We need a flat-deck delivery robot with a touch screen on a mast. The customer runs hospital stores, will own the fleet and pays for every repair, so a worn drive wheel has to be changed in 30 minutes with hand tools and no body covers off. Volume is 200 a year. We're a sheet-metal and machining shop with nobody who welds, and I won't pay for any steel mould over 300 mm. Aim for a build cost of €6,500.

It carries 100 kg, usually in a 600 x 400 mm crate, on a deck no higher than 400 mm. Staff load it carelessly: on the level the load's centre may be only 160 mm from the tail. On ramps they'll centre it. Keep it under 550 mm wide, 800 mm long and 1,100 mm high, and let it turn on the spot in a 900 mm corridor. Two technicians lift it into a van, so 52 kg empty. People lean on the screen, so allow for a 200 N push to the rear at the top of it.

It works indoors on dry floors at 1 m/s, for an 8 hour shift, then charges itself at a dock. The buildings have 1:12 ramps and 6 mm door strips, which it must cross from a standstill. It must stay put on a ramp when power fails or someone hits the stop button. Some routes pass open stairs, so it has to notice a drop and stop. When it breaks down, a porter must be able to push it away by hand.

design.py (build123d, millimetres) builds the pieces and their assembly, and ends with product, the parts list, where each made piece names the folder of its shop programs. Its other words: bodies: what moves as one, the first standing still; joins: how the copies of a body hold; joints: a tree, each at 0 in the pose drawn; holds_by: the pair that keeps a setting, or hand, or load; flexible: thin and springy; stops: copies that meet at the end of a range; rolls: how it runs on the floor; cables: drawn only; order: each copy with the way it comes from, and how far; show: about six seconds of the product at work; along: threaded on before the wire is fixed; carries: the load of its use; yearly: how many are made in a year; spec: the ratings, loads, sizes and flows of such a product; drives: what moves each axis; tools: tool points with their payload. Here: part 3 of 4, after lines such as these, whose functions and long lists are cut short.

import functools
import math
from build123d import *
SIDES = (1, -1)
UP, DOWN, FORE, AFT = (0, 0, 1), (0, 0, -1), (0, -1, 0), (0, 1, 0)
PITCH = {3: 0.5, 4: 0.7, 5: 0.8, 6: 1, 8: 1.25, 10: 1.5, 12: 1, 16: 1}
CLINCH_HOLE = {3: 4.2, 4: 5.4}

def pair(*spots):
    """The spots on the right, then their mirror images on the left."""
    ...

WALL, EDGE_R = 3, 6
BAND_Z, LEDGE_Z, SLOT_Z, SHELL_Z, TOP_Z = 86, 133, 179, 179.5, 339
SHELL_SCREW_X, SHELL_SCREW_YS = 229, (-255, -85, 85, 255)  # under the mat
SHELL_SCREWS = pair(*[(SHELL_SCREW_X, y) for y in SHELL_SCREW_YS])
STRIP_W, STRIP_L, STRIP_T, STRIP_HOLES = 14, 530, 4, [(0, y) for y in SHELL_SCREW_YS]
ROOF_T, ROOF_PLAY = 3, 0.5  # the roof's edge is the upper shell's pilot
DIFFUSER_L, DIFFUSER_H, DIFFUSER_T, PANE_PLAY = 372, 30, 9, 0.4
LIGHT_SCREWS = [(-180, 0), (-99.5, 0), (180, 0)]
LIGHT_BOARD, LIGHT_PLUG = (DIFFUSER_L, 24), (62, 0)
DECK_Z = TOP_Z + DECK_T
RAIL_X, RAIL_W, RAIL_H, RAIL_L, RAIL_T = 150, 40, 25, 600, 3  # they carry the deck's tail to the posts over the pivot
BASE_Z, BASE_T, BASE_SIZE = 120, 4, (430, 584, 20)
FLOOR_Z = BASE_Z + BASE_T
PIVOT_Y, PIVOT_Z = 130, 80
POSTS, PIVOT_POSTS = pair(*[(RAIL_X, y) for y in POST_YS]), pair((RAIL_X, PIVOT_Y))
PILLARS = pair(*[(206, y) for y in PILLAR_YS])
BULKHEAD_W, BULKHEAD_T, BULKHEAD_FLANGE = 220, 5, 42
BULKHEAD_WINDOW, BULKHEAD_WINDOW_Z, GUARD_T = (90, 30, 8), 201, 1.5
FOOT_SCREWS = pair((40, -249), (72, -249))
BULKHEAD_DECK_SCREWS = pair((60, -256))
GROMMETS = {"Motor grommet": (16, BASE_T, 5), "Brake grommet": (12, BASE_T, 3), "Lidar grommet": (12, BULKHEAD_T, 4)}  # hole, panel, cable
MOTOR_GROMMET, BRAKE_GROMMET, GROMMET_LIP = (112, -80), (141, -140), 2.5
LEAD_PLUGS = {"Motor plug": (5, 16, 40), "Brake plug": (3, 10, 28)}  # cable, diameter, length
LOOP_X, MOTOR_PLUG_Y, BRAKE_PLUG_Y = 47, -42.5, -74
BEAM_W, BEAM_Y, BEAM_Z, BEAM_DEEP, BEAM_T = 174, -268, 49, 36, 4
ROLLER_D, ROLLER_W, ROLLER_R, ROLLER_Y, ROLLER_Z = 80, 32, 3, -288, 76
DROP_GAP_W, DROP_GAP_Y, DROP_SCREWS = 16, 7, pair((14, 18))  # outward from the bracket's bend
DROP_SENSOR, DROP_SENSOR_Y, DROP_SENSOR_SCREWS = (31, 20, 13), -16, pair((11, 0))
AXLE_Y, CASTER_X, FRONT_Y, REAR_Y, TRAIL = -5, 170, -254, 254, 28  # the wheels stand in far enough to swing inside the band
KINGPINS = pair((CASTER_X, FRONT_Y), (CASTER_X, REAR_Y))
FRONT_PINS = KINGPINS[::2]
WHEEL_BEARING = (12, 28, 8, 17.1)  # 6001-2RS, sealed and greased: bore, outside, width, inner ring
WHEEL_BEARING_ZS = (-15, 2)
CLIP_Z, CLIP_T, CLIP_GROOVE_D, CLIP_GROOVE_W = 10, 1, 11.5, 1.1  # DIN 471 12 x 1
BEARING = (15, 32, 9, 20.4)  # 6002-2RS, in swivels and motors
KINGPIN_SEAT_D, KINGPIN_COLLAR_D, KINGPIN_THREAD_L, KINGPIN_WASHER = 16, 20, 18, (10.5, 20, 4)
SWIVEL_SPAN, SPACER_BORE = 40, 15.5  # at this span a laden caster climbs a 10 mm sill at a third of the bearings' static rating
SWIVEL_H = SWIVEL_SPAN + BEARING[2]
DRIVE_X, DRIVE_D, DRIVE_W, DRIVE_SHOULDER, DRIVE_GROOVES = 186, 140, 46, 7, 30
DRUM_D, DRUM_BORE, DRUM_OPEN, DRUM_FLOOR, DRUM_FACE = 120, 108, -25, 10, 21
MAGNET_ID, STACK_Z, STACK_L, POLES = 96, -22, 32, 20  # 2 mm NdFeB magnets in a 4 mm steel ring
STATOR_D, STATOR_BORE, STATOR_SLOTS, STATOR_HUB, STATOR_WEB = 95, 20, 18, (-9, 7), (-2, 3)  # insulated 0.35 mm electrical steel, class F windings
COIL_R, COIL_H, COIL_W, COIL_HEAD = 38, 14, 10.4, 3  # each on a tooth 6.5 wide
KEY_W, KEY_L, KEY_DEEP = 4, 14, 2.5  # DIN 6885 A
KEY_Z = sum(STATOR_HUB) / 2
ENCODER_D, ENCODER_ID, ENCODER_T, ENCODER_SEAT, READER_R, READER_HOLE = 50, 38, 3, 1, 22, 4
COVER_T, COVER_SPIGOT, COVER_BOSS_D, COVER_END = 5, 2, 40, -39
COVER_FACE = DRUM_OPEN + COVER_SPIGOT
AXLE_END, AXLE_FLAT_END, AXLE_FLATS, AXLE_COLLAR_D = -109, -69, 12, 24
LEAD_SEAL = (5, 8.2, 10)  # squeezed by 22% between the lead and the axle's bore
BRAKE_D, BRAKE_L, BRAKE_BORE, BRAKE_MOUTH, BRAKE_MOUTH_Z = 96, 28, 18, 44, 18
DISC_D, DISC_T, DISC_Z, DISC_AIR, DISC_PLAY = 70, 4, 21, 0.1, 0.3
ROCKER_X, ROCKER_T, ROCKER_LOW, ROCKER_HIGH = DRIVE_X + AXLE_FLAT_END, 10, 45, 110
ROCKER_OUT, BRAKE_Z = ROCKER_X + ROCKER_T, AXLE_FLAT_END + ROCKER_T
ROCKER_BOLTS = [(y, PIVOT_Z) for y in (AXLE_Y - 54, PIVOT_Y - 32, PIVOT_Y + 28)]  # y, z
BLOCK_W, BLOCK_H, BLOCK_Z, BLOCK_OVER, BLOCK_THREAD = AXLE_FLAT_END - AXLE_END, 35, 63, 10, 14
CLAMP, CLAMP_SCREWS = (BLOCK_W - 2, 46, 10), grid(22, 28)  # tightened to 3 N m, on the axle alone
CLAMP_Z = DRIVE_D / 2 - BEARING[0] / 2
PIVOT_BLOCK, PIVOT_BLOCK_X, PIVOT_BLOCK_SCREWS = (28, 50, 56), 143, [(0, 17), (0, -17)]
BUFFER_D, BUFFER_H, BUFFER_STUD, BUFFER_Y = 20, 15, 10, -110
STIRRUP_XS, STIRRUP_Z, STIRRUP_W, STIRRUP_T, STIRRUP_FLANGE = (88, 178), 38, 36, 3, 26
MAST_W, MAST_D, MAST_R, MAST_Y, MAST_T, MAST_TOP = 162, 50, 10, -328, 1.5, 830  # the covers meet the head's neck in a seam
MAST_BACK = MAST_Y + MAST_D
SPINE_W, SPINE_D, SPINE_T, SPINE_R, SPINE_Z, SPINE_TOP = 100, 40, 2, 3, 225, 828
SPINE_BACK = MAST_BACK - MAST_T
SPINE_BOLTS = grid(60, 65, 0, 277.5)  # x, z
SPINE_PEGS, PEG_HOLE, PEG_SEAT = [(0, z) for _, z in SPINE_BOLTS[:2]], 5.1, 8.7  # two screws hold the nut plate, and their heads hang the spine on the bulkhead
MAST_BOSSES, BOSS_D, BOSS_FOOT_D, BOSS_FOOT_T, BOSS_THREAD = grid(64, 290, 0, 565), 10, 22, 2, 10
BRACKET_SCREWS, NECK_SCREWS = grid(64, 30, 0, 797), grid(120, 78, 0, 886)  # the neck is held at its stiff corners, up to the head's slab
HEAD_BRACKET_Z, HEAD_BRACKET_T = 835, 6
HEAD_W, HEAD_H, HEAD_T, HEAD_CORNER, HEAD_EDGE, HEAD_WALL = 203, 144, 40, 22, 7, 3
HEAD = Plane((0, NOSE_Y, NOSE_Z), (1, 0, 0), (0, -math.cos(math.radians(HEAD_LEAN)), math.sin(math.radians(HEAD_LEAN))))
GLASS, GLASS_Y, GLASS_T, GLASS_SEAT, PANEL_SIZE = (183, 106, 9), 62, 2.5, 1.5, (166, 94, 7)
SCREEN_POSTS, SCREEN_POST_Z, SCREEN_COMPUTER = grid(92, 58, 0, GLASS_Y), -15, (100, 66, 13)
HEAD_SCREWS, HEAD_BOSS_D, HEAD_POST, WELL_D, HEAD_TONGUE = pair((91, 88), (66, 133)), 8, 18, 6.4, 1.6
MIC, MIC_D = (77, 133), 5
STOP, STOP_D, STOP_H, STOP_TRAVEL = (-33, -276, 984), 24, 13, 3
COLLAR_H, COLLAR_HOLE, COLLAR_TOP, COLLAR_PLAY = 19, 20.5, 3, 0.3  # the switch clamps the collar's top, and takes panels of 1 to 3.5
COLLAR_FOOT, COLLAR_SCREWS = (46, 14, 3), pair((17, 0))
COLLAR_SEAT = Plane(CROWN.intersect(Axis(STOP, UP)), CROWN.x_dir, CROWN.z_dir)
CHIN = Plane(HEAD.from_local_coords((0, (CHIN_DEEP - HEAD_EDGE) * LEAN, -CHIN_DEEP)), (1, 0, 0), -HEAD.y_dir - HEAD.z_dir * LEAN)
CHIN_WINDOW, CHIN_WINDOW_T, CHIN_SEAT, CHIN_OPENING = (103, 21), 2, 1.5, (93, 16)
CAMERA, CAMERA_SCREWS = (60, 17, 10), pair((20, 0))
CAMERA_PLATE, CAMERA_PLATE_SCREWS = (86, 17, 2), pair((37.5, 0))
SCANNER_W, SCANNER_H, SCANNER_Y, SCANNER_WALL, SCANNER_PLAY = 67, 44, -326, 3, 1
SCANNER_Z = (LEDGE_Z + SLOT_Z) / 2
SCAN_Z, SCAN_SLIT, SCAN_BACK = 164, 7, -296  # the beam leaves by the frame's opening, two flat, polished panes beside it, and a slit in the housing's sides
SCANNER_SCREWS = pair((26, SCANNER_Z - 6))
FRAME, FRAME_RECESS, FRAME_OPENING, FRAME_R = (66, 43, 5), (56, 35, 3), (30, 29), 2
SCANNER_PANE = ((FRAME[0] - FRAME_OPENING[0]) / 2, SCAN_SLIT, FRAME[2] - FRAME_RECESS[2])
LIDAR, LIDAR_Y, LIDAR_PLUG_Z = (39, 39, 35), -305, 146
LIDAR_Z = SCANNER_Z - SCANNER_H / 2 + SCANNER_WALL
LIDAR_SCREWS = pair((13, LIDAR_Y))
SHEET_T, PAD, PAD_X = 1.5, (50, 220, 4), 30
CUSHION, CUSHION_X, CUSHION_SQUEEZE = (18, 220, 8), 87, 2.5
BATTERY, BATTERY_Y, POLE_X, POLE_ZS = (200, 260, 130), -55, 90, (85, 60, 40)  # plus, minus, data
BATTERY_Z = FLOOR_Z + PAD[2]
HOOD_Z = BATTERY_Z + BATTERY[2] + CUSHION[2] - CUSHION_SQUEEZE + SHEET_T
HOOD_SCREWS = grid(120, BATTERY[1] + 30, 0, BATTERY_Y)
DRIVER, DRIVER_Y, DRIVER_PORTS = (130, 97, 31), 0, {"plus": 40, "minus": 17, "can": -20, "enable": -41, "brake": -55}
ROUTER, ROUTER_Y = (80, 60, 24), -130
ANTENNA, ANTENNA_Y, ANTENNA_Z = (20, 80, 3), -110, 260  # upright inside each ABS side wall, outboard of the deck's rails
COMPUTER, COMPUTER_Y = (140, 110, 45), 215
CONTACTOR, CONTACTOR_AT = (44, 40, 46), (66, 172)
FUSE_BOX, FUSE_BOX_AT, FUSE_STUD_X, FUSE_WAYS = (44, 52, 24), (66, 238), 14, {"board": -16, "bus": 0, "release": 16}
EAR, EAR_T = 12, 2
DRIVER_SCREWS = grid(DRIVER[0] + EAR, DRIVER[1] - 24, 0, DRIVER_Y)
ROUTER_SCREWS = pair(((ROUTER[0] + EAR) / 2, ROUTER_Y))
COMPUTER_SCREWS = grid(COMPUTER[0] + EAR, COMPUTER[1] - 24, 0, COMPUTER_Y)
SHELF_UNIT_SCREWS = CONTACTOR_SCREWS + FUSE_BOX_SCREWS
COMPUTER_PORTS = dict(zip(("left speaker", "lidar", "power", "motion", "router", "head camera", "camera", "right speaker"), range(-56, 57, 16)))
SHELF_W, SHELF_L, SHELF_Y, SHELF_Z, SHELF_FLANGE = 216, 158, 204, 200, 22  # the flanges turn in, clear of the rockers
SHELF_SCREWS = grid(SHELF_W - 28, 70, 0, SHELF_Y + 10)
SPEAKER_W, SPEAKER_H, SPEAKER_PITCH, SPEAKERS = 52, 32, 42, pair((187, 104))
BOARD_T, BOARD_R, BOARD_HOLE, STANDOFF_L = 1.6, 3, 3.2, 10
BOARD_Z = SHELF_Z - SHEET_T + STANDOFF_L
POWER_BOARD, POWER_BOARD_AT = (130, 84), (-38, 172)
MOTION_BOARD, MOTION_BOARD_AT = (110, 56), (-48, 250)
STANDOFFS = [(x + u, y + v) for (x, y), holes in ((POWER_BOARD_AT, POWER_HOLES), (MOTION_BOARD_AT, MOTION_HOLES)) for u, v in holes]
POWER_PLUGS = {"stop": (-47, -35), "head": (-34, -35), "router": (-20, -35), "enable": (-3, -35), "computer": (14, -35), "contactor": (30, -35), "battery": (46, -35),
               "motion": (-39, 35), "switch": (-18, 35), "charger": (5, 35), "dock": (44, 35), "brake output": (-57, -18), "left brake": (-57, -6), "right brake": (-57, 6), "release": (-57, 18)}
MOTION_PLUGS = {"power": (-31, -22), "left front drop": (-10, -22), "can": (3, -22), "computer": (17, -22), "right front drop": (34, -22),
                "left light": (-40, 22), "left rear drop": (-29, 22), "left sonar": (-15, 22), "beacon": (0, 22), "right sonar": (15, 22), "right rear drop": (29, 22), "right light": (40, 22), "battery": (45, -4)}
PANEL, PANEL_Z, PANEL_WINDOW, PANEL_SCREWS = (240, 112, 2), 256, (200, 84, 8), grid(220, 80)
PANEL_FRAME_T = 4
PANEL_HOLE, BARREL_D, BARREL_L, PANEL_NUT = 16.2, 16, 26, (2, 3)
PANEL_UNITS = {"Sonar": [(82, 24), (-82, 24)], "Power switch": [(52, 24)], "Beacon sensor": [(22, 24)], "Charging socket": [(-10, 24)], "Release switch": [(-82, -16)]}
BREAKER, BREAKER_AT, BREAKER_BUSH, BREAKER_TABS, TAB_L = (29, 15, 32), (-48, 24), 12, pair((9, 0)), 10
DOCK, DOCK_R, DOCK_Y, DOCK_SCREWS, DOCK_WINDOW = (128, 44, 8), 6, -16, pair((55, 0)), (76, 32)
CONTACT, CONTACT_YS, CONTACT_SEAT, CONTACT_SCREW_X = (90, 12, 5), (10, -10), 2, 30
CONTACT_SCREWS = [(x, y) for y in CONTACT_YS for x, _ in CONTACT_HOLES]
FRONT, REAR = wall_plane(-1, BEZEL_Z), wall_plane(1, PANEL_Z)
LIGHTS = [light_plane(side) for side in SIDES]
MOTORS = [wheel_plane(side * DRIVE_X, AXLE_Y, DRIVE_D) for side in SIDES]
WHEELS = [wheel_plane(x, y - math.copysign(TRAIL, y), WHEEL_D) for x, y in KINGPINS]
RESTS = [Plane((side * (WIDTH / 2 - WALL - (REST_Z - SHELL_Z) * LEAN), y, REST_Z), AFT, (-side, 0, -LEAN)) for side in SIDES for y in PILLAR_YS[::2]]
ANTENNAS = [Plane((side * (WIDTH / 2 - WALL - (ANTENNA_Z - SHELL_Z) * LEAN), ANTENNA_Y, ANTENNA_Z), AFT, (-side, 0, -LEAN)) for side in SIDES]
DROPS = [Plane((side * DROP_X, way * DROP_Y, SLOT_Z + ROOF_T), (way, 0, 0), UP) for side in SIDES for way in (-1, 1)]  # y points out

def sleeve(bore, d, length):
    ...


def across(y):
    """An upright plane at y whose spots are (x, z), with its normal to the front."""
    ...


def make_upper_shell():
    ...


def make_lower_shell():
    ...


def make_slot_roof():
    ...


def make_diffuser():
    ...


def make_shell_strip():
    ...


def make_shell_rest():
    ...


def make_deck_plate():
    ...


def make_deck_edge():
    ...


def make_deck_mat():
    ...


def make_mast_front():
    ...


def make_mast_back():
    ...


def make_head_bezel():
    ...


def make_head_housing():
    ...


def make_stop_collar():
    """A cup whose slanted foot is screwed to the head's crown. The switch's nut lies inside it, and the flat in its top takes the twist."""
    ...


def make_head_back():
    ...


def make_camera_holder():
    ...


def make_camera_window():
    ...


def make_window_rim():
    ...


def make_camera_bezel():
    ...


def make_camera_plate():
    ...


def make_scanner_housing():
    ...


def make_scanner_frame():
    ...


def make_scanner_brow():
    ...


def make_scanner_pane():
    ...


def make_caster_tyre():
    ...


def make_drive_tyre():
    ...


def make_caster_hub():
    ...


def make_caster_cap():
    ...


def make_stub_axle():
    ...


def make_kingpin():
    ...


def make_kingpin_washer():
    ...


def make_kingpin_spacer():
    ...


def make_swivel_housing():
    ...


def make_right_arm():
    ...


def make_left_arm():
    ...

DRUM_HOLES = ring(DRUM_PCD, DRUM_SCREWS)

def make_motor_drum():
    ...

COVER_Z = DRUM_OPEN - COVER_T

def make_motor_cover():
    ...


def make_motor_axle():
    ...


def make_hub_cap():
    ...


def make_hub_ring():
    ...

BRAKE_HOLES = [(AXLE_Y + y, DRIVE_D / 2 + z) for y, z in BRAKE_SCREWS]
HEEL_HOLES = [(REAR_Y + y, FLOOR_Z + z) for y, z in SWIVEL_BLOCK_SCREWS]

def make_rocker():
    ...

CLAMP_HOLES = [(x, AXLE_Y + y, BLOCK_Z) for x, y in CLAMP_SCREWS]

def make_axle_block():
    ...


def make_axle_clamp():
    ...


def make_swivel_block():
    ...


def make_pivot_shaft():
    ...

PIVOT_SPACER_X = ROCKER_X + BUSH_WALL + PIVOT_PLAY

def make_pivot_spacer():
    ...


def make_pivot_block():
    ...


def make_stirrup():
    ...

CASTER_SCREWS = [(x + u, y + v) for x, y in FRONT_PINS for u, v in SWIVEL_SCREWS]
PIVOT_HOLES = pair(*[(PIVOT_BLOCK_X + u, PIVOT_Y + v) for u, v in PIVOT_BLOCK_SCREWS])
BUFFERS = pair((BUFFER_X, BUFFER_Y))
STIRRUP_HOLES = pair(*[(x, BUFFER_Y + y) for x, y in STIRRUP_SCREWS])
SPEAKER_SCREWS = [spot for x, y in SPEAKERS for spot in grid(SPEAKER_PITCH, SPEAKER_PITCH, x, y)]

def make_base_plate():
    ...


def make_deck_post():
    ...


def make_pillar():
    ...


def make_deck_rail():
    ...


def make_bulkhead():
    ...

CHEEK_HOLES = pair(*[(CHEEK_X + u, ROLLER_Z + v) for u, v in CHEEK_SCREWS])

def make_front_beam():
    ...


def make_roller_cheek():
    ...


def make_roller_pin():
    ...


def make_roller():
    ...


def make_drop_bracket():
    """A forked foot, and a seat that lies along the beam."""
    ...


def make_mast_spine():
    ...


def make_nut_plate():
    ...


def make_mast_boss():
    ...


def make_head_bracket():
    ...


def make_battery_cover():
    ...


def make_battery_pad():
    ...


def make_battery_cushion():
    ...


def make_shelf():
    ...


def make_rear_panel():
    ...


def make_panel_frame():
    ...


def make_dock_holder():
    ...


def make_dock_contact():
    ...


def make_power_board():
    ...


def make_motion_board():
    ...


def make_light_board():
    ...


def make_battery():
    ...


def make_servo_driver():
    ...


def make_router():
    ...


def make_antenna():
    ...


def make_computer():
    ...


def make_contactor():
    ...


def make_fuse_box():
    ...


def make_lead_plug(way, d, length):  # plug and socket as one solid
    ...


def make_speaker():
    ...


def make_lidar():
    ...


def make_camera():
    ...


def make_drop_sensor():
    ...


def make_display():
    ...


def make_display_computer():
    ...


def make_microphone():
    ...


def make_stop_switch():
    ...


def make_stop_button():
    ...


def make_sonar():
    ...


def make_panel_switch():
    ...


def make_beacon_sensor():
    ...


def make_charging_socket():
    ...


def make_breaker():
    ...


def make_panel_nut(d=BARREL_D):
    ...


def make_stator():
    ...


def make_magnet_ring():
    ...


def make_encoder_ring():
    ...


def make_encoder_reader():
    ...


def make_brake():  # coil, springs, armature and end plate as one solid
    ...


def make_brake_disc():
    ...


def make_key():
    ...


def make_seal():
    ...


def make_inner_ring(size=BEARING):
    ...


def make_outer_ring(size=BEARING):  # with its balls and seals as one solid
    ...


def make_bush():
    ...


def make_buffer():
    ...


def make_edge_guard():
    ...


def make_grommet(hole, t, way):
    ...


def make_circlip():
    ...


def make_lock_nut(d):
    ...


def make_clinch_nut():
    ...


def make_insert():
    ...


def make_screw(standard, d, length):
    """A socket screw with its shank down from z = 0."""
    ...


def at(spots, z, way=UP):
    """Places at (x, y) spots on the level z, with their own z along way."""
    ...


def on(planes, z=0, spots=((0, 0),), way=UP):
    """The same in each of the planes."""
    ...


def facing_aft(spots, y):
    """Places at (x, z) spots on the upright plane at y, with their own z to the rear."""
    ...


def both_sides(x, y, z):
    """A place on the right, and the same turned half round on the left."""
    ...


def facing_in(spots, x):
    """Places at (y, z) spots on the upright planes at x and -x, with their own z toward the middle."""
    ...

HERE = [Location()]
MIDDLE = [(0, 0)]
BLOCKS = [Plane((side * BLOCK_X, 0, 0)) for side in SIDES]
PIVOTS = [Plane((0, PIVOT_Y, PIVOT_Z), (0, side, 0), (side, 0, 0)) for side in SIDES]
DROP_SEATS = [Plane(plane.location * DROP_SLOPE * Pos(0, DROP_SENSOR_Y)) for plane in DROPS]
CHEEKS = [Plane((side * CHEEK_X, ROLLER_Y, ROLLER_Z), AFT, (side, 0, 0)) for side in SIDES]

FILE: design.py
CAMERAS = [FRONT.offset(-WALL), CHIN.offset(-CHIN_SEAT - CAMERA[2])]
DOCK_PLANE = Plane(REAR.from_local_coords((0, DOCK_Y, PANEL[2])), REAR.x_dir, REAR.z_dir)
ROLLER_PLACE = [Location((0, ROLLER_Y, ROLLER_Z), (0, 90, 0))]
SPINE_INSIDE = SPINE_BACK - SPINE_T
LIGHT_BOARD_Z = -WALL - DIFFUSER_T - BOARD_T
MOTOR_BEARINGS = [place for plane in MOTORS for z in (COVER_FACE - BEARING[2], DRUM_FLOOR) for place in on([plane], z)]
SWIVEL_BEARINGS = [place for spot in KINGPINS for z in (FLOOR_Z, FLOOR_Z + SWIVEL_SPAN) for place in at([spot], z)]
WHEEL_BEARINGS = [place for plane in WHEELS for z in WHEEL_BEARING_ZS for place in on([plane], z)]
ARM_PLACES = [Location((x, y, 0), (0, 0, 180 * (y > 0))) for x, y in KINGPINS]
PANEL_SPOTS = [spot for spots in PANEL_UNITS.values() for spot in spots]

PLACES = {
    "Base plate": at(MIDDLE, BASE_Z),
    "Bulkhead": HERE,
    "Front beam": HERE,
    "Roller cheek": on(CHEEKS),
    "Roller pin": ROLLER_PLACE,
    "Roller": ROLLER_PLACE,
    "Drop bracket": on(DROPS),
    "Deck post": at(POSTS, FLOOR_Z),
    "Pillar": at(PILLARS, FLOOR_Z),
    "Deck rail": at(pair((RAIL_X, 0)), TOP_Z),
    "Deck plate": at(MIDDLE, TOP_Z),
    "Deck edge": at(MIDDLE, TOP_Z),
    "Deck mat": at(MIDDLE, DECK_Z),
    "Upper shell": HERE,
    "Lower shell": HERE,
    "Slot roof": at(MIDDLE, SLOT_Z),
    "Shell strip": at(pair((SHELL_SCREW_X, 0)), TOP_Z - WALL - STRIP_T),
    "Shell rest": on(RESTS),
    "Diffuser": on(LIGHTS, -WALL),
    "Mast spine": HERE,
    "Nut plate": on([across(SPINE_INSIDE)], 0, [(0, sum(z for _, z in SPINE_BOLTS) / 4)]),
    "Mast front": HERE,
    "Mast back": HERE,
    "Mast boss": facing_aft(MAST_BOSSES, MAST_Y + MAST_T),
    "Head bracket": on([across(SPINE_INSIDE)], 0, [(0, HEAD_BRACKET_Z)]),
    "Head bezel": on([HEAD]),
    "Head housing": on([HEAD]),
    "Head back": on([HEAD]),
    "Stop collar": [Location(STOP)],
    "Camera holder": on(CAMERAS[1:]),
    "Camera window": on([CHIN], -CHIN_SEAT),
    "Window rim": on([CHIN], CHIN_WINDOW_T - CHIN_SEAT),
    "Camera bezel": on([FRONT]),
    "Camera plate": on(CAMERAS, -CAMERA_PLATE[2]),
    "Scanner housing": HERE,
    "Scanner frame": on([across(SCANNER_Y)], 0, [(0, SCANNER_Z)]),
    "Scanner brow": on([across(SCANNER_Y)], 0, [(0, SCANNER_Z)]),
    "Scanner pane": on([across(SCANNER_Y)], 0, pair(((FRAME[0] - SCANNER_PANE[0]) / 2, SCAN_Z))),
    "Right arm": ARM_PLACES[::3],
    "Left arm": ARM_PLACES[1:3],
    "Kingpin": at(KINGPINS, 0),
    "Kingpin spacer": at(KINGPINS, FLOOR_Z),

    "Swivel housing": at(FRONT_PINS, FLOOR_Z),
    "Stub axle": on(WHEELS),
    "Caster hub": on(WHEELS),
    "Caster tyre": on(WHEELS),
    "Caster cap": on(WHEELS),
    "Motor axle": on(MOTORS),
    "Motor drum": on(MOTORS),
    "Motor cover": on(MOTORS),
    "Drive tyre": on(MOTORS),
    "Hub cap": on(MOTORS, DRUM_FACE),
    "Hub ring": on(MOTORS, DRUM_FACE),
    "Rocker": [Plane.YZ.offset(x).location for x in (ROCKER_X, -ROCKER_OUT)],
    "Axle block": on(BLOCKS),
    "Axle clamp": on(BLOCKS, CLAMP_Z - CLAMP[2], [(0, AXLE_Y)]),
    "Swivel block": both_sides(CASTER_X, REAR_Y, FLOOR_Z),
    "Pivot shaft": on(PIVOTS[:1]),
    "Pivot spacer": on(PIVOTS, PIVOT_SPACER_X),
    "Pivot block": both_sides(PIVOT_BLOCK_X, PIVOT_Y, BASE_Z),
    "Stirrup": both_sides(0, BUFFER_Y, 0),
    "Battery cover": HERE,
    "Battery pad": at(pair((PAD_X, BATTERY_Y)), FLOOR_Z),
    "Battery cushion": at(pair((CUSHION_X, BATTERY_Y)), HOOD_Z - SHEET_T, DOWN),
    "Shelf": HERE,
    "Rear panel": on([REAR]),
    "Panel frame": on([REAR], -WALL - PANEL_FRAME_T),
    "Dock holder": on([DOCK_PLANE]),
    "Dock contact": on([DOCK_PLANE], DOCK[2] - CONTACT_SEAT, [(0, y) for y in CONTACT_YS]),
    "Power board": at([POWER_BOARD_AT], BOARD_Z),
    "Motion board": at([MOTION_BOARD_AT], BOARD_Z),
    "Light board": on(LIGHTS, LIGHT_BOARD_Z),
    "Stator": on(MOTORS),
    "Magnet ring": on(MOTORS, STACK_Z),
    "Encoder ring": on(MOTORS, DRUM_FLOOR + ENCODER_SEAT - ENCODER_T),
    "Encoder reader": on(MOTORS, STATOR_WEB[1], [(0, READER_R)]),
    "Brake": on(MOTORS, BRAKE_Z),
    "Brake disc": on(MOTORS, BRAKE_Z + DISC_Z),
    "Key": [plane.location * Plane((0, KEY_DEEP - STATOR_BORE / 2, KEY_Z), UP, FORE).location for plane in MOTORS],
    "Seal": on(MOTORS, COVER_END),
    "Lead seal": on(MOTORS, AXLE_END),
    "Motor inner ring": MOTOR_BEARINGS,
    "Motor outer ring": MOTOR_BEARINGS,
    "Swivel inner ring": SWIVEL_BEARINGS,
    "Swivel outer ring": SWIVEL_BEARINGS,
    "Wheel inner ring": WHEEL_BEARINGS,
    "Wheel outer ring": WHEEL_BEARINGS,
    "Circlip": on(WHEELS, CLIP_Z),
    "Kingpin washer": at(KINGPINS, FLOOR_Z + SWIVEL_H),
    "Kingpin nut": at(KINGPINS, FLOOR_Z + SWIVEL_H + KINGPIN_WASHER[2]),
    "Foot nut": at(FOOT_SCREWS, BASE_Z - BEAM_T, DOWN),
    "Bush": [place for plane in PIVOTS for x, way in ((ROCKER_X, UP), (ROCKER_X - BLOCK_W, DOWN)) for place in on([plane], x, way=way)],
    "Buffer": at(BUFFERS, BASE_Z) + at(BUFFERS, STIRRUP_Z + STIRRUP_T, DOWN),
    "Motor grommet": at(pair(MOTOR_GROMMET), BASE_Z),
    "Brake grommet": at(pair(BRAKE_GROMMET), BASE_Z),
    "Motor plug": facing_aft(pair((LOOP_X, DRIVE_D / 2)), MOTOR_PLUG_Y),
    "Brake plug": facing_aft(pair((BRAKE_GROMMET[0], DRIVE_D / 2)), BRAKE_PLUG_Y),
    "Edge guard": facing_aft([(0, BULKHEAD_WINDOW_Z)], SPINE_BACK),
    "Lidar grommet": facing_aft([(0, LIDAR_PLUG_Z)], SPINE_BACK),
    "Battery": at([(0, BATTERY_Y)], BATTERY_Z),
    "Servo driver": at([(0, DRIVER_Y)], HOOD_Z),
    "Router": at([(0, ROUTER_Y)], HOOD_Z),
    "Antenna": on(ANTENNAS),
    "Computer": at([(0, COMPUTER_Y)], FLOOR_Z),
    "Contactor": at([CONTACTOR_AT], SHELF_Z),
    "Fuse box": at([FUSE_BOX_AT], SHELF_Z),
    "Speaker": at(SPEAKERS, FLOOR_Z),
    "Lidar": at([(0, LIDAR_Y)], LIDAR_Z),
    "Camera": on(CAMERAS),
    "Drop sensor": on(DROP_SEATS),
    "Display": on([HEAD]),
    "Display computer": on([HEAD], SCREEN_POST_Z, [(0, GLASS_Y)], DOWN),
    "Microphone": on([HEAD], 0, [MIC]),
    "Stop switch": [Location(STOP)],
    "Stop button": [Location(STOP)],
    **{name: on([REAR], PANEL[2], spots) for name, spots in PANEL_UNITS.items()},
    "Panel nut": on([REAR], 0, PANEL_SPOTS, DOWN) + on([Plane(STOP)], -COLLAR_TOP, way=DOWN),
    "Collar nut": on([COLLAR_SEAT], -HEAD_WALL, COLLAR_SCREWS, DOWN),
    "Breaker": on([REAR], 0, [BREAKER_AT]),
    "Breaker nut": on([REAR], PANEL[2], [BREAKER_AT]),
    "Clinch nut": at(DRIVER_SCREWS + ROUTER_SCREWS, HOOD_Z - SHEET_T, DOWN) + at(SHELF_UNIT_SCREWS, SHELF_Z - SHEET_T, DOWN) + at(SHELF_SCREWS, FLOOR_Z + SHEET_T),
    "Standoff": at(STANDOFFS, SHELF_Z - SHEET_T),
    "Insert": on([HEAD], -HEAD_POST, HEAD_SCREWS, DOWN) + on([CAMERAS[1], FRONT], 0, CAMERA_PLATE_SCREWS, DOWN) + facing_aft(SCANNER_SCREWS, SPINE_BACK),
}

# Screws that go into metal get medium threadlocker, except those beside ABS and acrylic.
CAP, BUTTON, SUNK = "ISO4762", "ISO7380", "ISO10642"
SCREWS = {
    "Caster screw": (SUNK, 5, 16, at(CASTER_SCREWS, BASE_Z, DOWN)),
    "Foot screw": (CAP, 6, 20, at(FOOT_SCREWS, FLOOR_Z + BULKHEAD_T)),
    "Cheek screw": (CAP, 5, 12, facing_aft(CHEEK_HOLES, BEAM_Y + BEAM_T)),
    "Rocker bolt": (CAP, 8, 50, facing_in(ROCKER_BOLTS, ROCKER_X - BLOCK_W)),
    "Swivel screw": (CAP, 6, 25, facing_in(HEEL_HOLES, ROCKER_X)),
    "Brake screw": (CAP, 4, 16, facing_in(BRAKE_HOLES, ROCKER_X)),
    "Pivot screw": (CAP, 6, 16, at(PIVOT_HOLES, FLOOR_Z)),
    "Pivot bolt": (CAP, 5, 70, at(PIVOT_POSTS, BASE_Z - PIVOT_BLOCK[2], DOWN)),
    "Stirrup screw": (CAP, 5, 8, at(STIRRUP_HOLES, BASE_Z - STIRRUP_T, DOWN)),
    "Clamp screw": (CAP, 6, 20, on(BLOCKS, CLAMP_Z - CLAMP[2], [spot[:2] for spot in CLAMP_HOLES], DOWN)),
    "Motor screw": (CAP, 3, 12, on(MOTORS, COVER_Z, DRUM_HOLES, DOWN)),
    "Post screw": (CAP, 5, 16, at([spot for spot in POSTS if spot not in PIVOT_POSTS], BASE_Z, DOWN)),
    "Pillar screw": (CAP, 4, 12, at(PILLARS, BASE_Z, DOWN)),
    "Roof screw": (BUTTON, 4, 16, at(PILLARS, SLOT_Z + ROOF_T)),
    "Drop screw": (BUTTON, 3, 6, on(DROPS, -ROOF_T, DROP_SCREWS, DOWN)),
    "Sensor screw": (CAP, 3, 16, on(DROP_SEATS, DROP_SENSOR[2], DROP_SENSOR_SCREWS)),
    "Speaker screw": (CAP, 3, 6, at(SPEAKER_SCREWS, FLOOR_Z + EAR_T)),
    "Computer screw": (CAP, 4, 6, at(COMPUTER_SCREWS, FLOOR_Z + EAR_T)),
    "Sheet screw": (CAP, 4, 6, at(HOOD_SCREWS, FLOOR_Z + SHEET_T)),
    "Shelf screw": (CAP, 4, 8, at(SHELF_SCREWS, BASE_Z, DOWN)),
    "Unit screw": (CAP, 4, 6, at(DRIVER_SCREWS + ROUTER_SCREWS, HOOD_Z + EAR_T) + at(SHELF_UNIT_SCREWS, SHELF_Z + EAR_T)),
    "Board screw": (CAP, 3, 6, at(STANDOFFS, BOARD_Z + BOARD_T)),
    "Light screw": (BUTTON, 3, 8, on(LIGHTS, LIGHT_BOARD_Z, LIGHT_SCREWS, DOWN)),
    "Lidar screw": (SUNK, 3, 8, at(LIDAR_SCREWS, LIDAR_Z - SCANNER_WALL, DOWN)),
    "Scanner screw": (CAP, 3, 10, facing_aft(SCANNER_SCREWS, SPINE_BACK + BULKHEAD_T)),
    "Camera screw": (BUTTON, 3, 6, on(CAMERAS, -CAMERA_PLATE[2], CAMERA_SCREWS, DOWN)),
    "Bezel screw": (BUTTON, 3, 10, on(CAMERAS[:1], -CAMERA_PLATE[2], CAMERA_PLATE_SCREWS, DOWN)),
    "Chin camera screw": (BUTTON, 3, 6, on(CAMERAS[1:], -CAMERA_PLATE[2], CAMERA_PLATE_SCREWS, DOWN)),
    "Peg screw": (CAP, 5, 12, facing_aft(SPINE_PEGS, SPINE_BACK)),
    "Spine bolt": (CAP, 8, 16, facing_aft(SPINE_BOLTS, SPINE_BACK + BULKHEAD_T)),
    "Mast screw": (BUTTON, 4, 10, facing_aft(MAST_BOSSES + BRACKET_SCREWS + NECK_SCREWS, MAST_BACK)),
    "Deck screw": (SUNK, 5, 16, at(POSTS, DECK_Z)),
    "Bulkhead screw": (SUNK, 5, 10, at(BULKHEAD_DECK_SCREWS, DECK_Z)),
    "Shell screw": (SUNK, 4, 12, at(SHELL_SCREWS, DECK_Z)),
    "Display screw": (BUTTON, 3, 6, on([HEAD], SCREEN_POST_Z - BOARD_T, SCREEN_POSTS, DOWN)),
    "Head screw": (BUTTON, 3, 8, on([HEAD], -HEAD_POST - HEAD_WALL, HEAD_SCREWS, DOWN)),
    "Collar screw": (BUTTON, 3, 12, on([COLLAR_SEAT], COLLAR_FOOT[2], COLLAR_SCREWS)),
    "Panel screw": (BUTTON, 4, 10, on([REAR], PANEL[2], PANEL_SCREWS)),
    "Dock screw": (BUTTON, 4, 10, on([DOCK_PLANE], -PANEL[2], DOCK_SCREWS, DOWN)),
    "Contact screw": (CAP, 3, 10, on([DOCK_PLANE], 0, CONTACT_SCREWS, DOWN)),
}
PLACES.update({name: screw[3] for name, screw in SCREWS.items()})


def copies(name, piece=None):
    return [place * (piece or make_screw(*SCREWS[name][:3])) for place in PLACES[name]]


if __name__ == "__main__":
    assembly = Compound(children=[
        *copies("Base plate", make_base_plate()),  # Base plate
        *copies("Bulkhead", make_bulkhead()),  # Bulkhead
        *copies("Front beam", make_front_beam()),  # Front beam
        *copies("Roller cheek", make_roller_cheek()),  # Roller cheek
        *copies("Roller pin", make_roller_pin()),  # Roller pin
        *copies("Roller", make_roller()),  # Roller
        *copies("Drop bracket", make_drop_bracket()),  # Drop bracket
        *copies("Deck post", make_deck_post()),  # Deck post
        *copies("Pillar", make_pillar()),  # Pillar
        *copies("Deck rail", make_deck_rail()),  # Deck rail
        *copies("Deck plate", make_deck_plate()),  # Deck plate
        *copies("Deck edge", make_deck_edge()),  # Deck edge
        *copies("Deck mat", make_deck_mat()),  # Deck mat
        *copies("Upper shell", make_upper_shell()),  # Upper shell
        *copies("Lower shell", make_lower_shell()),  # Lower shell
        *copies("Slot roof", make_slot_roof()),  # Slot roof
        *copies("Shell strip", make_shell_strip()),  # Shell strip
        *copies("Shell rest", make_shell_rest()),  # Shell rest
        *copies("Diffuser", make_diffuser()),  # Diffuser
        *copies("Mast spine", make_mast_spine()),  # Mast spine
        *copies("Nut plate", make_nut_plate()),  # Nut plate
        *copies("Mast front", make_mast_front()),  # Mast front
        *copies("Mast back", make_mast_back()),  # Mast back
        *copies("Mast boss", make_mast_boss()),  # Mast boss
        *copies("Head bracket", make_head_bracket()),  # Head bracket
        *copies("Head bezel", make_head_bezel()),  # Head bezel
        *copies("Head housing", make_head_housing()),  # Head housing
        *copies("Head back", make_head_back()),  # Head back
        *copies("Stop collar", make_stop_collar()),  # Stop collar
        *copies("Camera holder", make_camera_holder()),  # Camera holder
        *copies("Camera window", make_camera_window()),  # Camera window
        *copies("Window rim", make_window_rim()),  # Window rim
        *copies("Camera bezel", make_camera_bezel()),  # Camera bezel
        *copies("Camera plate", make_camera_plate()),  # Camera plate
        *copies("Scanner housing", make_scanner_housing()),  # Scanner housing
        *copies("Scanner frame", make_scanner_frame()),  # Scanner frame
        *copies("Scanner brow", make_scanner_brow()),  # Scanner brow
        *copies("Scanner pane", make_scanner_pane()),  # Scanner pane
        *copies("Right arm", make_right_arm()),  # Right arm
        *copies("Left arm", make_left_arm()),  # Left arm
        *copies("Kingpin", make_kingpin()),  # Kingpin
        *copies("Kingpin spacer", make_kingpin_spacer()),  # Kingpin spacer
        *copies("Swivel housing", make_swivel_housing()),  # Swivel housing
        *copies("Stub axle", make_stub_axle()),  # Stub axle
        *copies("Caster hub", make_caster_hub()),  # Caster hub
        *copies("Caster tyre", make_caster_tyre()),  # Caster tyre
        *copies("Caster cap", make_caster_cap()),  # Caster cap
        *copies("Motor axle", make_motor_axle()),  # Motor axle
        *copies("Motor drum", make_motor_drum()),  # Motor drum
        *copies("Motor cover", make_motor_cover()),  # Motor cover
        *copies("Drive tyre", make_drive_tyre()),  # Drive tyre
        *copies("Hub cap", make_hub_cap()),  # Hub cap
        *copies("Hub ring", make_hub_ring()),  # Hub ring
        *copies("Rocker", make_rocker()),  # Rocker
        *copies("Axle block", make_axle_block()),  # Axle block
        *copies("Axle clamp", make_axle_clamp()),  # Axle clamp
        *copies("Swivel block", make_swivel_block()),  # Swivel block
        *copies("Pivot shaft", make_pivot_shaft()),  # Pivot shaft
        *copies("Pivot spacer", make_pivot_spacer()),  # Pivot spacer
        *copies("Pivot block", make_pivot_block()),  # Pivot block
        *copies("Stirrup", make_stirrup()),  # Stirrup
        *copies("Battery cover", make_battery_cover()),  # Battery cover
        *copies("Battery pad", make_battery_pad()),  # Battery pad
        *copies("Battery cushion", make_battery_cushion()),  # Battery cushion
        *copies("Shelf", make_shelf()),  # Shelf
        *copies("Rear panel", make_rear_panel()),  # Rear panel
        *copies("Panel frame", make_panel_frame()),  # Panel frame
        *copies("Dock holder", make_dock_holder()),  # Dock holder
        *copies("Dock contact", make_dock_contact()),  # Dock contact
        *copies("Power board", make_power_board()),  # Power board
        *copies("Motion board", make_motion_board()),  # Motion board
        *copies("Light board", make_light_board()),  # Light board
        *copies("Stator", make_stator()),  # Stator
        *copies("Magnet ring", make_magnet_ring()),  # Magnet ring
        *copies("Encoder ring", make_encoder_ring()),  # Encoder ring
        *copies("Encoder reader", make_encoder_reader()),  # Encoder reader
        *copies("Brake", make_brake()),  # Brake
        *copies("Brake disc", make_brake_disc()),  # Brake disc
        *copies("Key", make_key()),  # Key
        *copies("Seal", make_seal()),  # Seal
        *copies("Lead seal", sleeve(*LEAD_SEAL)),  # Lead seal
        *copies("Motor inner ring", make_inner_ring()),  # Motor inner ring
        *copies("Motor outer ring", make_outer_ring()),  # Motor outer ring
        *copies("Swivel inner ring", make_inner_ring()),  # Swivel inner ring
        *copies("Swivel outer ring", make_outer_ring()),  # Swivel outer ring
        *copies("Wheel inner ring", make_inner_ring(WHEEL_BEARING)),  # Wheel inner ring
        *copies("Wheel outer ring", make_outer_ring(WHEEL_BEARING)),  # Wheel outer ring
        *copies("Circlip", make_circlip()),  # Circlip
        *copies("Kingpin washer", make_kingpin_washer()),  # Kingpin washer
        *copies("Kingpin nut", make_lock_nut(10)),  # Kingpin nut
        *copies("Foot nut", make_lock_nut(6)),  # Foot nut
        *copies("Collar nut", make_lock_nut(3)),  # Collar nut
        *copies("Bush", make_bush()),  # Bush
        *copies("Buffer", make_buffer()),  # Buffer
        *copies("Motor grommet", make_grommet(*GROMMETS["Motor grommet"])),  # Motor grommet
        *copies("Brake grommet", make_grommet(*GROMMETS["Brake grommet"])),  # Brake grommet
        *copies("Motor plug", make_lead_plug(*LEAD_PLUGS["Motor plug"])),  # Motor plug
        *copies("Brake plug", make_lead_plug(*LEAD_PLUGS["Brake plug"])),  # Brake plug
        *copies("Edge guard", make_edge_guard()),  # Edge guard
        *copies("Lidar grommet", make_grommet(*GROMMETS["Lidar grommet"])),  # Lidar grommet
        *copies("Battery", make_battery()),  # Battery
        *copies("Servo driver", make_servo_driver()),  # Servo driver
        *copies("Router", make_router()),  # Router
        *copies("Antenna", make_antenna()),  # Antenna
        *copies("Computer", make_computer()),  # Computer
        *copies("Contactor", make_contactor()),  # Contactor
        *copies("Fuse box", make_fuse_box()),  # Fuse box
        *copies("Speaker", make_speaker()),  # Speaker
        *copies("Lidar", make_lidar()),  # Lidar
        *copies("Camera", make_camera()),  # Camera
        *copies("Drop sensor", make_drop_sensor()),  # Drop sensor
        *copies("Display", make_display()),  # Display
        *copies("Display computer", make_display_computer()),  # Display computer
        *copies("Microphone", make_microphone()),  # Microphone
        *copies("Stop switch", make_stop_switch()),  # Stop switch
        *copies("Stop button", make_stop_button()),  # Stop button
        *copies("Sonar", make_sonar()),  # Sonar
        *copies("Power switch", make_panel_switch()),  # Power switch
        *copies("Release switch", make_panel_switch()),  # Release switch
        *copies("Beacon sensor", make_beacon_sensor()),  # Beacon sensor
        *copies("Charging socket", make_charging_socket()),  # Charging socket
        *copies("Panel nut", make_panel_nut()),  # Panel nut
        *copies("Breaker", make_breaker()),  # Breaker
        *copies("Breaker nut", make_panel_nut(BREAKER_BUSH)),  # Breaker nut
        *copies("Clinch nut", make_clinch_nut()),  # Clinch nut
        *copies("Standoff", sleeve(3, CLINCH_HOLE[3], STANDOFF_L)),  # Standoff
        *copies("Insert", make_insert()),  # Insert
        *copies("Caster screw"),  # Caster screw
        *copies("Foot screw"),  # Foot screw
        *copies("Cheek screw"),  # Cheek screw
        *copies("Rocker bolt"),  # Rocker bolt
        *copies("Swivel screw"),  # Swivel screw
        *copies("Brake screw"),  # Brake screw
        *copies("Pivot screw"),  # Pivot screw
        *copies("Pivot bolt"),  # Pivot bolt
        *copies("Stirrup screw"),  # Stirrup screw
        *copies("Clamp screw"),  # Clamp screw
        *copies("Motor screw"),  # Motor screw
        *copies("Post screw"),  # Post screw
        *copies("Pillar screw"),  # Pillar screw
        *copies("Roof screw"),  # Roof screw
        *copies("Drop screw"),  # Drop screw
        *copies("Sensor screw"),  # Sensor screw
        *copies("Speaker screw"),  # Speaker screw
        *copies("Computer screw"),  # Computer screw
        *copies("Sheet screw"),  # Sheet screw
        *copies("Shelf screw"),  # Shelf screw
        *copies("Unit screw"),  # Unit screw
        *copies("Board screw"),  # Board screw
        *copies("Light screw"),  # Light screw
        *copies("Lidar screw"),  # Lidar screw
        *copies("Scanner screw"),  # Scanner screw
        *copies("Camera screw"),  # Camera screw
        *copies("Bezel screw"),  # Bezel screw
        *copies("Chin camera screw"),  # Chin camera screw
        *copies("Peg screw"),  # Peg screw
        *copies("Spine bolt"),  # Spine bolt
        *copies("Mast screw"),  # Mast screw
        *copies("Deck screw"),  # Deck screw
        *copies("Bulkhead screw"),  # Bulkhead screw
        *copies("Shell screw"),  # Shell screw
        *copies("Display screw"),  # Display screw
        *copies("Head screw"),  # Head screw
        *copies("Collar screw"),  # Collar screw
        *copies("Panel screw"),  # Panel screw
        *copies("Dock screw"),  # Dock screw
        *copies("Contact screw"),  # Contact screw
    ])


def named(name, k=0, shares=1):
    """The names of a piece's copies, or the k-th of equal shares of them."""
    count = len(PLACES[name]) // shares
    return [f"{name}-{k * count + n + 1}" for n in range(count)]


def all_of(names, k=0, shares=1):
    return [copy for name in names for copy in named(name, k, shares)]


def made(name, material, finish, **more):
    return {name: {"folder": name.lower().replace(" ", "_"), "material": material, "finish": finish, **more}}


def bought(name, title, finish, grams, material="PC", threads=()):
    return {name: {"bought": title, "material": material, "finish": finish, "grams": grams, **({"threads": list(threads)} if threads else {})}}


def thread(d, start, end, male=False):
    return {"male": male, "d": d, "pitch": PITCH[d], "from": list(start), "to": list(end)}


def join(first, second, how):
    """Joins the copies of the first piece to those of the second, share by share."""
    a, b = (named(p) if isinstance(p, str) else p for p in (first, second))
    return [[copy, b[k * len(b) // len(a)], how] for k, copy in enumerate(a)]


def put(names, way=1, travel=45):
    """Steps that bring copies from a direction, or against (1) or along (-1) their own z."""
    steps = {}
    for copy in named(names) if isinstance(names, str) else names:
        piece, _, number = copy.rpartition("-")
        come = Vector(way) if isinstance(way, tuple) else PLACES[piece][int(number) - 1].z_axis.direction * way
        steps.setdefault(tuple(round(v, 5) + 0 for v in come), []).append(copy)
    return [{"put": group, "from": list(come), "travel": travel} for come, group in steps.items()]


def group(name, first, *steps, way, travel):
    """Builds a group on its first copy, then brings it in."""
    return [{"group": name, "steps": [{"put": [first]}, *(step for some in steps for step in some)]}, {"put": [f"@{name}"], "from": list(way), "travel": travel}]


def swivels(front, rear):
    """The casters' angles: 0 in front and 180 behind in forward travel."""
    return {f"{corner} swivel": rear if "rear" in corner else front for corner in CORNERS}


def bearing(kind, number):
    return [f"{kind} inner ring-{number}", f"{kind} outer ring-{number}"]


ARMS = ["Right arm-1", *named("Left arm"), "Right arm-2"]
CORNERS = ("right front", "right rear", "left front", "left rear")
HANDS = ("right", "left")
WHEEL_PIECES = ("Caster hub", "Caster tyre", "Caster cap", "Wheel outer ring")
SWIVEL_PIECES = ("Kingpin", "Kingpin spacer", "Stub axle", "Swivel inner ring", "Wheel inner ring", "Circlip", "Kingpin washer", "Kingpin nut")
ROTOR_PIECES = ("Motor drum", "Motor cover", "Drive tyre", "Hub cap", "Hub ring", "Magnet ring", "Encoder ring", "Seal", "Motor outer ring", "Motor screw", "Brake disc")
ROCKER_PIECES = ("Rocker", "Axle block", "Axle clamp", "Swivel block", "Bush", "Brake", "Motor axle", "Lead seal", "Stator", "Encoder reader", "Key", "Motor inner ring",
                 "Rocker bolt", "Swivel screw", "Brake screw", "Clamp screw", "Motor plug", "Brake plug")
SWIVELS = [copy for both in zip(named("Swivel housing"), named("Swivel block")) for copy in both]


def swivel_steps(k, way):
    return group(f"swivel {k + 1}", SWIVELS[k], put(bearing("Swivel", 2 * k + 1), DOWN), way=way, travel=45)


def caster_steps(k):
    n, out = k + 1, tuple(WHEELS[k].z_dir)
    wheel = group(f"wheel {n}", f"Caster hub-{n}", put([f"Caster tyre-{n}"]), put(bearing("Wheel", 2 * n - 1), -1), put(bearing("Wheel", 2 * n)), way=out, travel=70)
    return [
        *group(f"caster {n}", ARMS[k], put([f"Kingpin-{n}"]), put([f"Stub axle-{n}"], travel=80), wheel, put([f"Circlip-{n}"]), put([f"Caster cap-{n}"]), way=DOWN, travel=90),
        *put([f"Kingpin spacer-{n}"], travel=70),
        *put(bearing("Swivel", 2 * n)),
        *put([f"Kingpin washer-{n}"]),
        *put([f"Kingpin nut-{n}"]),
    ]


def rocker_steps(k):
    n, out = k + 1, tuple(MOTORS[k].z_dir)
    return [
        *group(f"rocker {n}", f"Axle block-{n}", put(named("Bush", k, 2)), put([f"Rocker-{n}"], out), put(named("Rocker bolt", k, 2), travel=60),
               swivel_steps(2 * k + 1, out), put(named("Swivel screw", k, 2)), way=out, travel=100),
        *put([f"Pivot spacer-{n}"]),
        *put([f"Pivot block-{n}"], out),
    ]


def drive_steps(k):
    """The bearings are pressed into drum and cover by their outer rings, and then pushed onto the axle by hand. Motor and brake go up into the rocker as one."""
    n, out, inward = k + 1, tuple(MOTORS[k].z_dir), tuple(-MOTORS[k].z_dir)
    drum = group(f"drum {n}", f"Motor drum-{n}", put(bearing("Motor", 2 * n), -1), put([f"Encoder ring-{n}"], -1), put([f"Magnet ring-{n}"], -1), put([f"Drive tyre-{n}"], travel=55),
                 put([f"Hub ring-{n}"]), put([f"Hub cap-{n}"]), way=out, travel=55)
    cover = group(f"cover {n}", f"Motor cover-{n}", put(bearing("Motor", 2 * n - 1)), put([f"Seal-{n}"], -1), way=inward, travel=100)
    return [
        *group(f"motor {n}", f"Motor axle-{n}", put([f"Key-{n}"], DOWN), put([f"Stator-{n}"]), put([f"Encoder reader-{n}"]), drum, cover, put(named("Motor screw", k, 2)), put([f"Lead seal-{n}"], -1),
               put([f"Brake-{n}", f"Brake disc-{n}"], -1, 100), way=DOWN, travel=160),
        *put(named("Brake screw", k, 2)),
        *put([f"Axle clamp-{n}"], DOWN),
        *put(named("Clamp screw", k, 2)),
        *put([f"Motor plug-{n}", f"Brake plug-{n}"], DOWN),
        *group(f"stirrup {n}", f"Stirrup-{n}", put([f"Buffer-{n + 2}"], UP, 20), way=DOWN, travel=90),
    ]


def drop_steps(k):
    return group(f"drop sensor {k + 1}", f"Drop bracket-{k + 1}", put([f"Drop sensor-{k + 1}"]), put(named("Sensor screw", k, 4)), way=UP, travel=30)


def camera_steps(n, way):
    return group(f"camera {n}", f"Camera-{n}", put([f"Camera plate-{n}"], -1), put(named("Camera screw", n - 1, 2)), way=way, travel=16)


def light_steps(n):
    return group(f"light {n}", f"Diffuser-{n}", put([f"Light board-{n}"], -1), put(named("Light screw", n - 1, 2)), way=tuple(-LIGHTS[n - 1].z_dir), travel=45)


INSERTS, MAST_SCREWS, CLINCH_NUTS, PANEL_NUTS = (named(name) for name in ("Insert", "Mast screw", "Clinch nut", "Panel nut"))
ORDER = [
    {"put": ["Base plate-1"]},
    *put("Motor grommet"),
    *put("Brake grommet"),
    *put(named("Buffer", 0, 2), DOWN),
    *swivel_steps(0, UP),
    *swivel_steps(2, UP),
    *put("Caster screw"),
    *group("rockers", "Pivot shaft-1", rocker_steps(0), rocker_steps(1), way=DOWN, travel=90),
    *put("Pivot screw"),
    *put("Deck post"),
    *put("Post screw"),
    *put("Pivot bolt", travel=80),
    *(step for k in range(4) for step in caster_steps(k)),
    *put("Bulkhead", UP),
    *put("Lidar grommet"),
    *put("Edge guard"),
    *group("beam", "Front beam-1", group("roller", "Roller pin-1", put("Roller", travel=60), put("Roller cheek"), way=FORE, travel=60), put("Cheek screw"), way=DOWN, travel=90),
    *put("Foot screw"),

    {"put": named("Foot nut"), "path": [[0, 0, -20], [0, 40, 0], [0, 0, -100]]},
    *(step for k in range(2) for step in drive_steps(k)),
    *put("Stirrup screw"),
    *(step for name in ("Speaker", "Speaker screw", "Computer", "Computer screw", "Pillar", "Pillar screw") for step in put(name)),
    *group("shelf", "Shelf-1", put("Standoff", DOWN), put(CLINCH_NUTS[6:]), put("Power board"), put("Motion board"), put("Board screw"), put("Contactor"), put("Fuse box"), put(named("Unit screw")[6:]), way=UP, travel=220),
    *put("Shelf screw"),
    *group("lower shell", "Lower shell-1", light_steps(1), light_steps(2), way=UP, travel=270),
    *group("scanner", "Scanner housing-1", put(INSERTS[8:]), put("Lidar", FORE), put("Lidar screw"), put("Scanner frame"), put("Scanner pane"), put("Scanner brow"), way=FORE, travel=60),
    {"put": named("Scanner screw"), "path": [[0, 60, 0], [0, 0, 250]]},
    *group("slot roof", "Slot roof-1", *map(drop_steps, range(4)), put("Drop screw"), way=UP, travel=170),
    *put("Roof screw"),
    *group("spine", "Mast spine-1", put("Nut plate", DOWN, 110), put("Peg screw"), way=FORE, travel=45),
    *put("Spine bolt"),
    *put("Battery pad"),
    *put("Battery", UP, 220),
    *group("battery cover", "Battery cover-1", put(CLINCH_NUTS[:6]), put("Battery cushion", DOWN), way=UP, travel=220),
    *put("Sheet screw"),
    *group("upper shell", "Upper shell-1", put("Shell strip", DOWN), put("Shell rest"), put("Antenna"), put("Panel frame", -1), group("bezel", "Camera bezel-1", put(INSERTS[6:8]), way=tuple(FRONT.z_dir), travel=20),
           camera_steps(1, tuple(-FRONT.z_dir)), put("Bezel screw"), way=UP, travel=660),
    *(step for name in ("Servo driver", "Router") for step in put(name, travel=90)),
    *put(named("Unit screw")[:6]),
    *put("Deck rail"),
    *put("Deck plate", UP, 500),
    *put("Deck screw"),
    *put("Bulkhead screw"),
    *put("Shell screw"),
    *put("Deck edge", UP, 500),
    *put("Deck mat", UP, 500),
    *group("mast front", "Mast front-1", put("Mast boss"), way=FORE, travel=60),
    *put("Mast back", UP, 500),
    *put("Head bracket", UP, 80),
    *put(MAST_SCREWS[:8]),
    *group("head", "Head housing-1", put("Camera window"), put("Window rim"),
           group("stop button", "Stop collar-1", put(["Stop switch-1", "Stop button-1"]), put(PANEL_NUTS[-1:]), way=UP, travel=45), put("Collar screw"), put("Collar nut"),
           group("chin camera", "Camera holder-1", put(INSERTS[4:6]), camera_steps(2, tuple(-CHIN.z_dir)), put("Chin camera screw"), way=tuple(-CHIN.z_dir), travel=45),
           group("face", "Head bezel-1", put(INSERTS[:4]), put("Microphone"), group("screen", "Display-1", put("Display computer"), put("Display screw"), way=tuple(HEAD.z_dir), travel=45), way=tuple(HEAD.z_dir), travel=60),
           put("Head back", -1, 80), put("Head screw"), way=UP, travel=120),
    *put(MAST_SCREWS[8:]),
    *group("rear panel", "Rear panel-1", put(all_of(PANEL_UNITS)), put(PANEL_NUTS[:-1]), put("Breaker", -1), put("Breaker nut"), put("Dock holder"), put("Dock screw"), put("Dock contact"), put("Contact screw"), way=tuple(REAR.z_dir), travel=45),
    *put("Panel screw"),
]

# Rails
#   38.4 V, 25 A: battery (management board, thermistor) > breaker, which is also the isolator > contactor > servo driver > black lead > battery; each motor takes 6 A rated and 14 A peak, each brake 0.5 A
#   Three taps run to the fuse box in the same 4 mm2 wire, and only behind its fuses in thinner wire:
#     7.5 A: contactor's live stud > power board > black lead > driver's minus; charging socket and dock contacts charge back this way at 5 A, through diodes that keep both dead when idle
#     1 A: contactor's load stud > power board's precharge and bus divider
#     2 A: battery's side of the breaker > release switch > power board > both brakes
#   12 V, 5 A (3.2 taken): power board > computer, whose ports feed lidar, cameras and speakers; contactor coil; through the motion board, both light boards
#   5 V, 5 A (2.8 taken): power board > display computer with display, router and, through the motion board, drop sensors, sonars and beacon sensor
# The power switch enables both converters. One contact of the stop button feeds the contactor's coil, the other the driver's enable input, and the motion board reads both.
# The motion board switches the coil's return: it drops the contactor if the computer or the driver falls silent, and keeps it open after a stop until that is reset on the screen.
# Before it closes the contactor, it sees that the driver's bus has fallen (no welded contact), and precharges it.
# The driver's brake output reaches both brakes through the power board. Without supply or enable they close by their springs, and the motors' phases are open.
# The release switch opens them whatever stop button, power switch, breaker and computers do, and breaks both stop channels, so that the robot rolls by hand and can't drive.
# The converters stop at 34 V, which leaves a flat pack the charge for that.
# The charger's plug bridges the socket's third contact to minus: that holds the contactor open, and the motion board reads it.
# The router lies between the steel battery cover and the aluminium deck, so two coaxial leads run to antennas on the plastic side walls.
# The pack counts its own charge, and tells the motion board by CAN.
# Each motor lead holds three phases and the encoder's wires; the servo driver takes its orders by CAN from the motion board.
# A cable to a plug holds all of that plug's cores. Lugs, ties and the plug bodies at boards and units are left out


def cable(d, finish, *points, riding=0, body="chassis"):
    """A cable through corner points, bent at 3.3 diameters; its first `riding` corners ride on that body."""
    corners = [Vector(p) for p in points]
    ways = [(b - a).normalized() for a, b in zip(corners, corners[1:])]
    through = [(0, corners[0], ways[0])]
    for k, (corner, before, after) in enumerate(zip(corners[1:], ways, ways[1:]), 1):
        reach = max(3.3 * d * math.tan(math.radians(before.get_angle(after)) / 2), d / 2)
        through += [(k, corner - before * reach, before), (k, corner + after * reach, after)]
    through.append((len(ways), corners[-1], ways[-1]))
    return {"d": d, "finish": f"{finish} rubber", "through": [[body if k < riding else "chassis", list(spot), list(way)] for k, spot, way in through]}


def rise(board, plugs, name, z, shift=0):
    """From a board's plug straight up to z."""
    x, y = board[0] + plugs[name][0] + shift, board[1] + plugs[name][1]
    return [(x, y, BOARD_Z + BOARD_T), (x, y, z)]


power = functools.partial(rise, POWER_BOARD_AT, POWER_PLUGS)
motion = functools.partial(rise, MOTION_BOARD_AT, MOTION_PLUGS)
PORT_Z, DRIVER_Z, ROUTER_Z, STUD_Z = FLOOR_Z + COMPUTER[2] / 2, HOOD_Z + DRIVER[2] / 2, HOOD_Z + ROUTER[2] / 2, SHELF_Z + CONTACTOR[2] + 4
LANE_X, SPINE_Y, PANEL_ROW_Z, DROP_LANE_Z, SPLICE_Z = 106.5, -303, 280, 242, -28
BRAKE_LANE_ZS, TAP_Z, STOP_LEAD = (292, 230), 268, (STOP[0], -292, 941)


def port(name, y):
    """From y straight into one of the computer's ports."""
    return [(COMPUTER_PORTS[name], y, PORT_Z), (COMPUTER_PORTS[name], COMPUTER_Y - COMPUTER[1] / 2 - 4, PORT_Z)]


def barrel(name, k=0, lead=22, shift=0):
    """Straight into the back of a unit on the rear panel."""
    x, y = PANEL_UNITS[name][k]
    return [REAR.from_local_coords((x, y + shift, PANEL[2] - BARREL_L - back)) for back in (lead, 0)]


def tab(k, lead=35, shift=0):
    """Straight onto one of the breaker's tabs."""
    return [REAR.from_local_coords((BREAKER_AT[0] + BREAKER_TABS[k][0], BREAKER_AT[1] + shift, -BREAKER[2] - TAB_L - back)) for back in (lead, 0)]


def pole(k, y):
    """From one of the battery's sockets straight back to y."""
    return [(POLE_X, v, BATTERY_Z + POLE_ZS[k]) for v in (BATTERY_Y + BATTERY[1] / 2 + 4, y)]


def terminal(name, y, shift=0):
    """From y straight into the back of the servo driver."""
    return [(DRIVER_PORTS[name] + shift, v, DRIVER_Z) for v in (y, DRIVER_Y + DRIVER[1] / 2 + 4)]


def stud(x, y, z):
    return [(CONTACTOR_AT[0] + x, CONTACTOR_AT[1] + y, level) for level in (STUD_Z, z)]


def fuse(name, side, z):
    """From a fuse's inlet (1) or outlet (-1) straight up to z."""
    return [(FUSE_BOX_AT[0] + side * FUSE_STUD_X, FUSE_BOX_AT[1] + FUSE_WAYS[name], level) for level in (SHELF_Z + FUSE_BOX[2] + 4, z)]


def down_the_mast(x, z):
    """From the display computer's back to the mast's foot."""
    face = SCREEN_POST_Z - SCREEN_COMPUTER[2]
    corner = HEAD.from_local_coords((x, GLASS_Y, face - 18))
    return [HEAD.from_local_coords((x, GLASS_Y, face)), corner, (x, corner.Y, z)]


def to_driver(side, x, y):
    """From above a grommet to the socket in the servo driver's side."""
    return [(side * x, y, DRIVER_Z), (side * x, DRIVER_Y, DRIVER_Z), (side * (DRIVER[0] / 2 + 4), DRIVER_Y, DRIVER_Z)]


def drive_leads(k):
    """The phases and the encoder's cores enter the axle by its slot, and leave it as one lead; the brake has its own. Each has a plug under the base plate."""
    side, body, (x, y), (brake_x, brake_y) = SIDES[k], f"{HANDS[k]} rocker", MOTOR_GROMMET, BRAKE_GROMMET
    motor = lambda *points: [MOTORS[k].from_local_coords(p) for p in points]
    splice, loop = motor((0, 0, SPLICE_Z), (0, 0, LOOP_X - DRIVE_X))
    lane_z, coil_z = BRAKE_LANE_ZS[k], STACK_Z - 2.5
    socket = power(f"{HANDS[k]} brake", lane_z)[::-1]
    motor_plug, brake_plug = ([PLACES[name][k].position + (0, end * length / 2, 0) for end in SIDES] for name, (_, _, length) in LEAD_PLUGS.items())
    return [
        cable(3, "yellow", *motor((-1.2, COIL_R - COIL_H / 2, coil_z), (-1.2, 24, coil_z), (-1.2, 16, -13.5), (-1.2, 0, -13.5), (-1.2, 0, SPLICE_Z)), riding=5, body=body),
        cable(2, "grey", *motor((0, READER_R, STATOR_WEB[1]), (0, READER_R, -11.5), (1.6, 12, -11.5), (1.6, 0, -11.5), (1.6, 0, SPLICE_Z)), riding=5, body=body),
        cable(5, "black", splice, loop, motor_plug[0], riding=3, body=body),
        cable(5, "black", motor_plug[1], (loop.X, y, loop.Z), (side * x, y, loop.Z), *to_driver(side, x, y), riding=2, body=body),
        cable(3, "orange", (side * brake_x, AXLE_Y - BRAKE_D / 2, loop.Z), brake_plug[0], riding=2, body=body),
        cable(3, "orange", brake_plug[1], (side * brake_x, brake_y, loop.Z), (side * brake_x, brake_y, lane_z), (side * 125, socket[0][1], lane_z), *socket, riding=1, body=body),
    ]


def drop_lead(k):
    plug = motion(f"{CORNERS[k]} drop", DROP_LANE_Z)
    corner, back = (DROP_SEATS[k].from_local_coords((0, -DROP_SENSOR[1] / 2 - lead, DROP_SENSOR[2] / 2)) for lead in (30, 0))
    lane = [(corner.X, plug[1][1], DROP_LANE_Z)] * (corner.Y < 0)
    return cable(3, "grey", *plug, *lane, (corner.X, corner.Y, DROP_LANE_Z), corner, back)


def light_lead(k, z, finish, shift):
    start = motion(f"{HANDS[k]} light", z - SIDES[k] * shift, shift)
    plug = [LIGHTS[k].from_local_coords((LIGHT_PLUG[0] + shift, LIGHT_PLUG[1], LIGHT_BOARD_Z - back)) for back in (40, 0)]
    return cable(1.6, finish, *start, (SIDES[k] * 120, *start[1][1:]), (plug[0].X, plug[0].Y, start[1][2]), *plug)


def antenna_lead(k):
    """Coaxial cable from the router's side, under the deck's rail, to an antenna's feed."""
    feed = [ANTENNAS[k].from_local_coords((0, 0, ANTENNA[2] + 4 + back)) for back in (40, 0)]
    return cable(2.8, "black", *((SIDES[k] * x, ANTENNA_Y, ROUTER_Z) for x in (ROUTER[0] / 2 + 4, RAIL_X)), *feed)


def microphone_lead(finish, shift):
    x, z = MIC[0] + shift, shift - 22
    return cable(1, finish, *(HEAD.from_local_coords(p) for p in ((x, MIC[1], -HEAD_WALL - 2), (x, MIC[1], z), (70, 75, z), (SCREEN_COMPUTER[0] / 2 - 11, 75, z))))
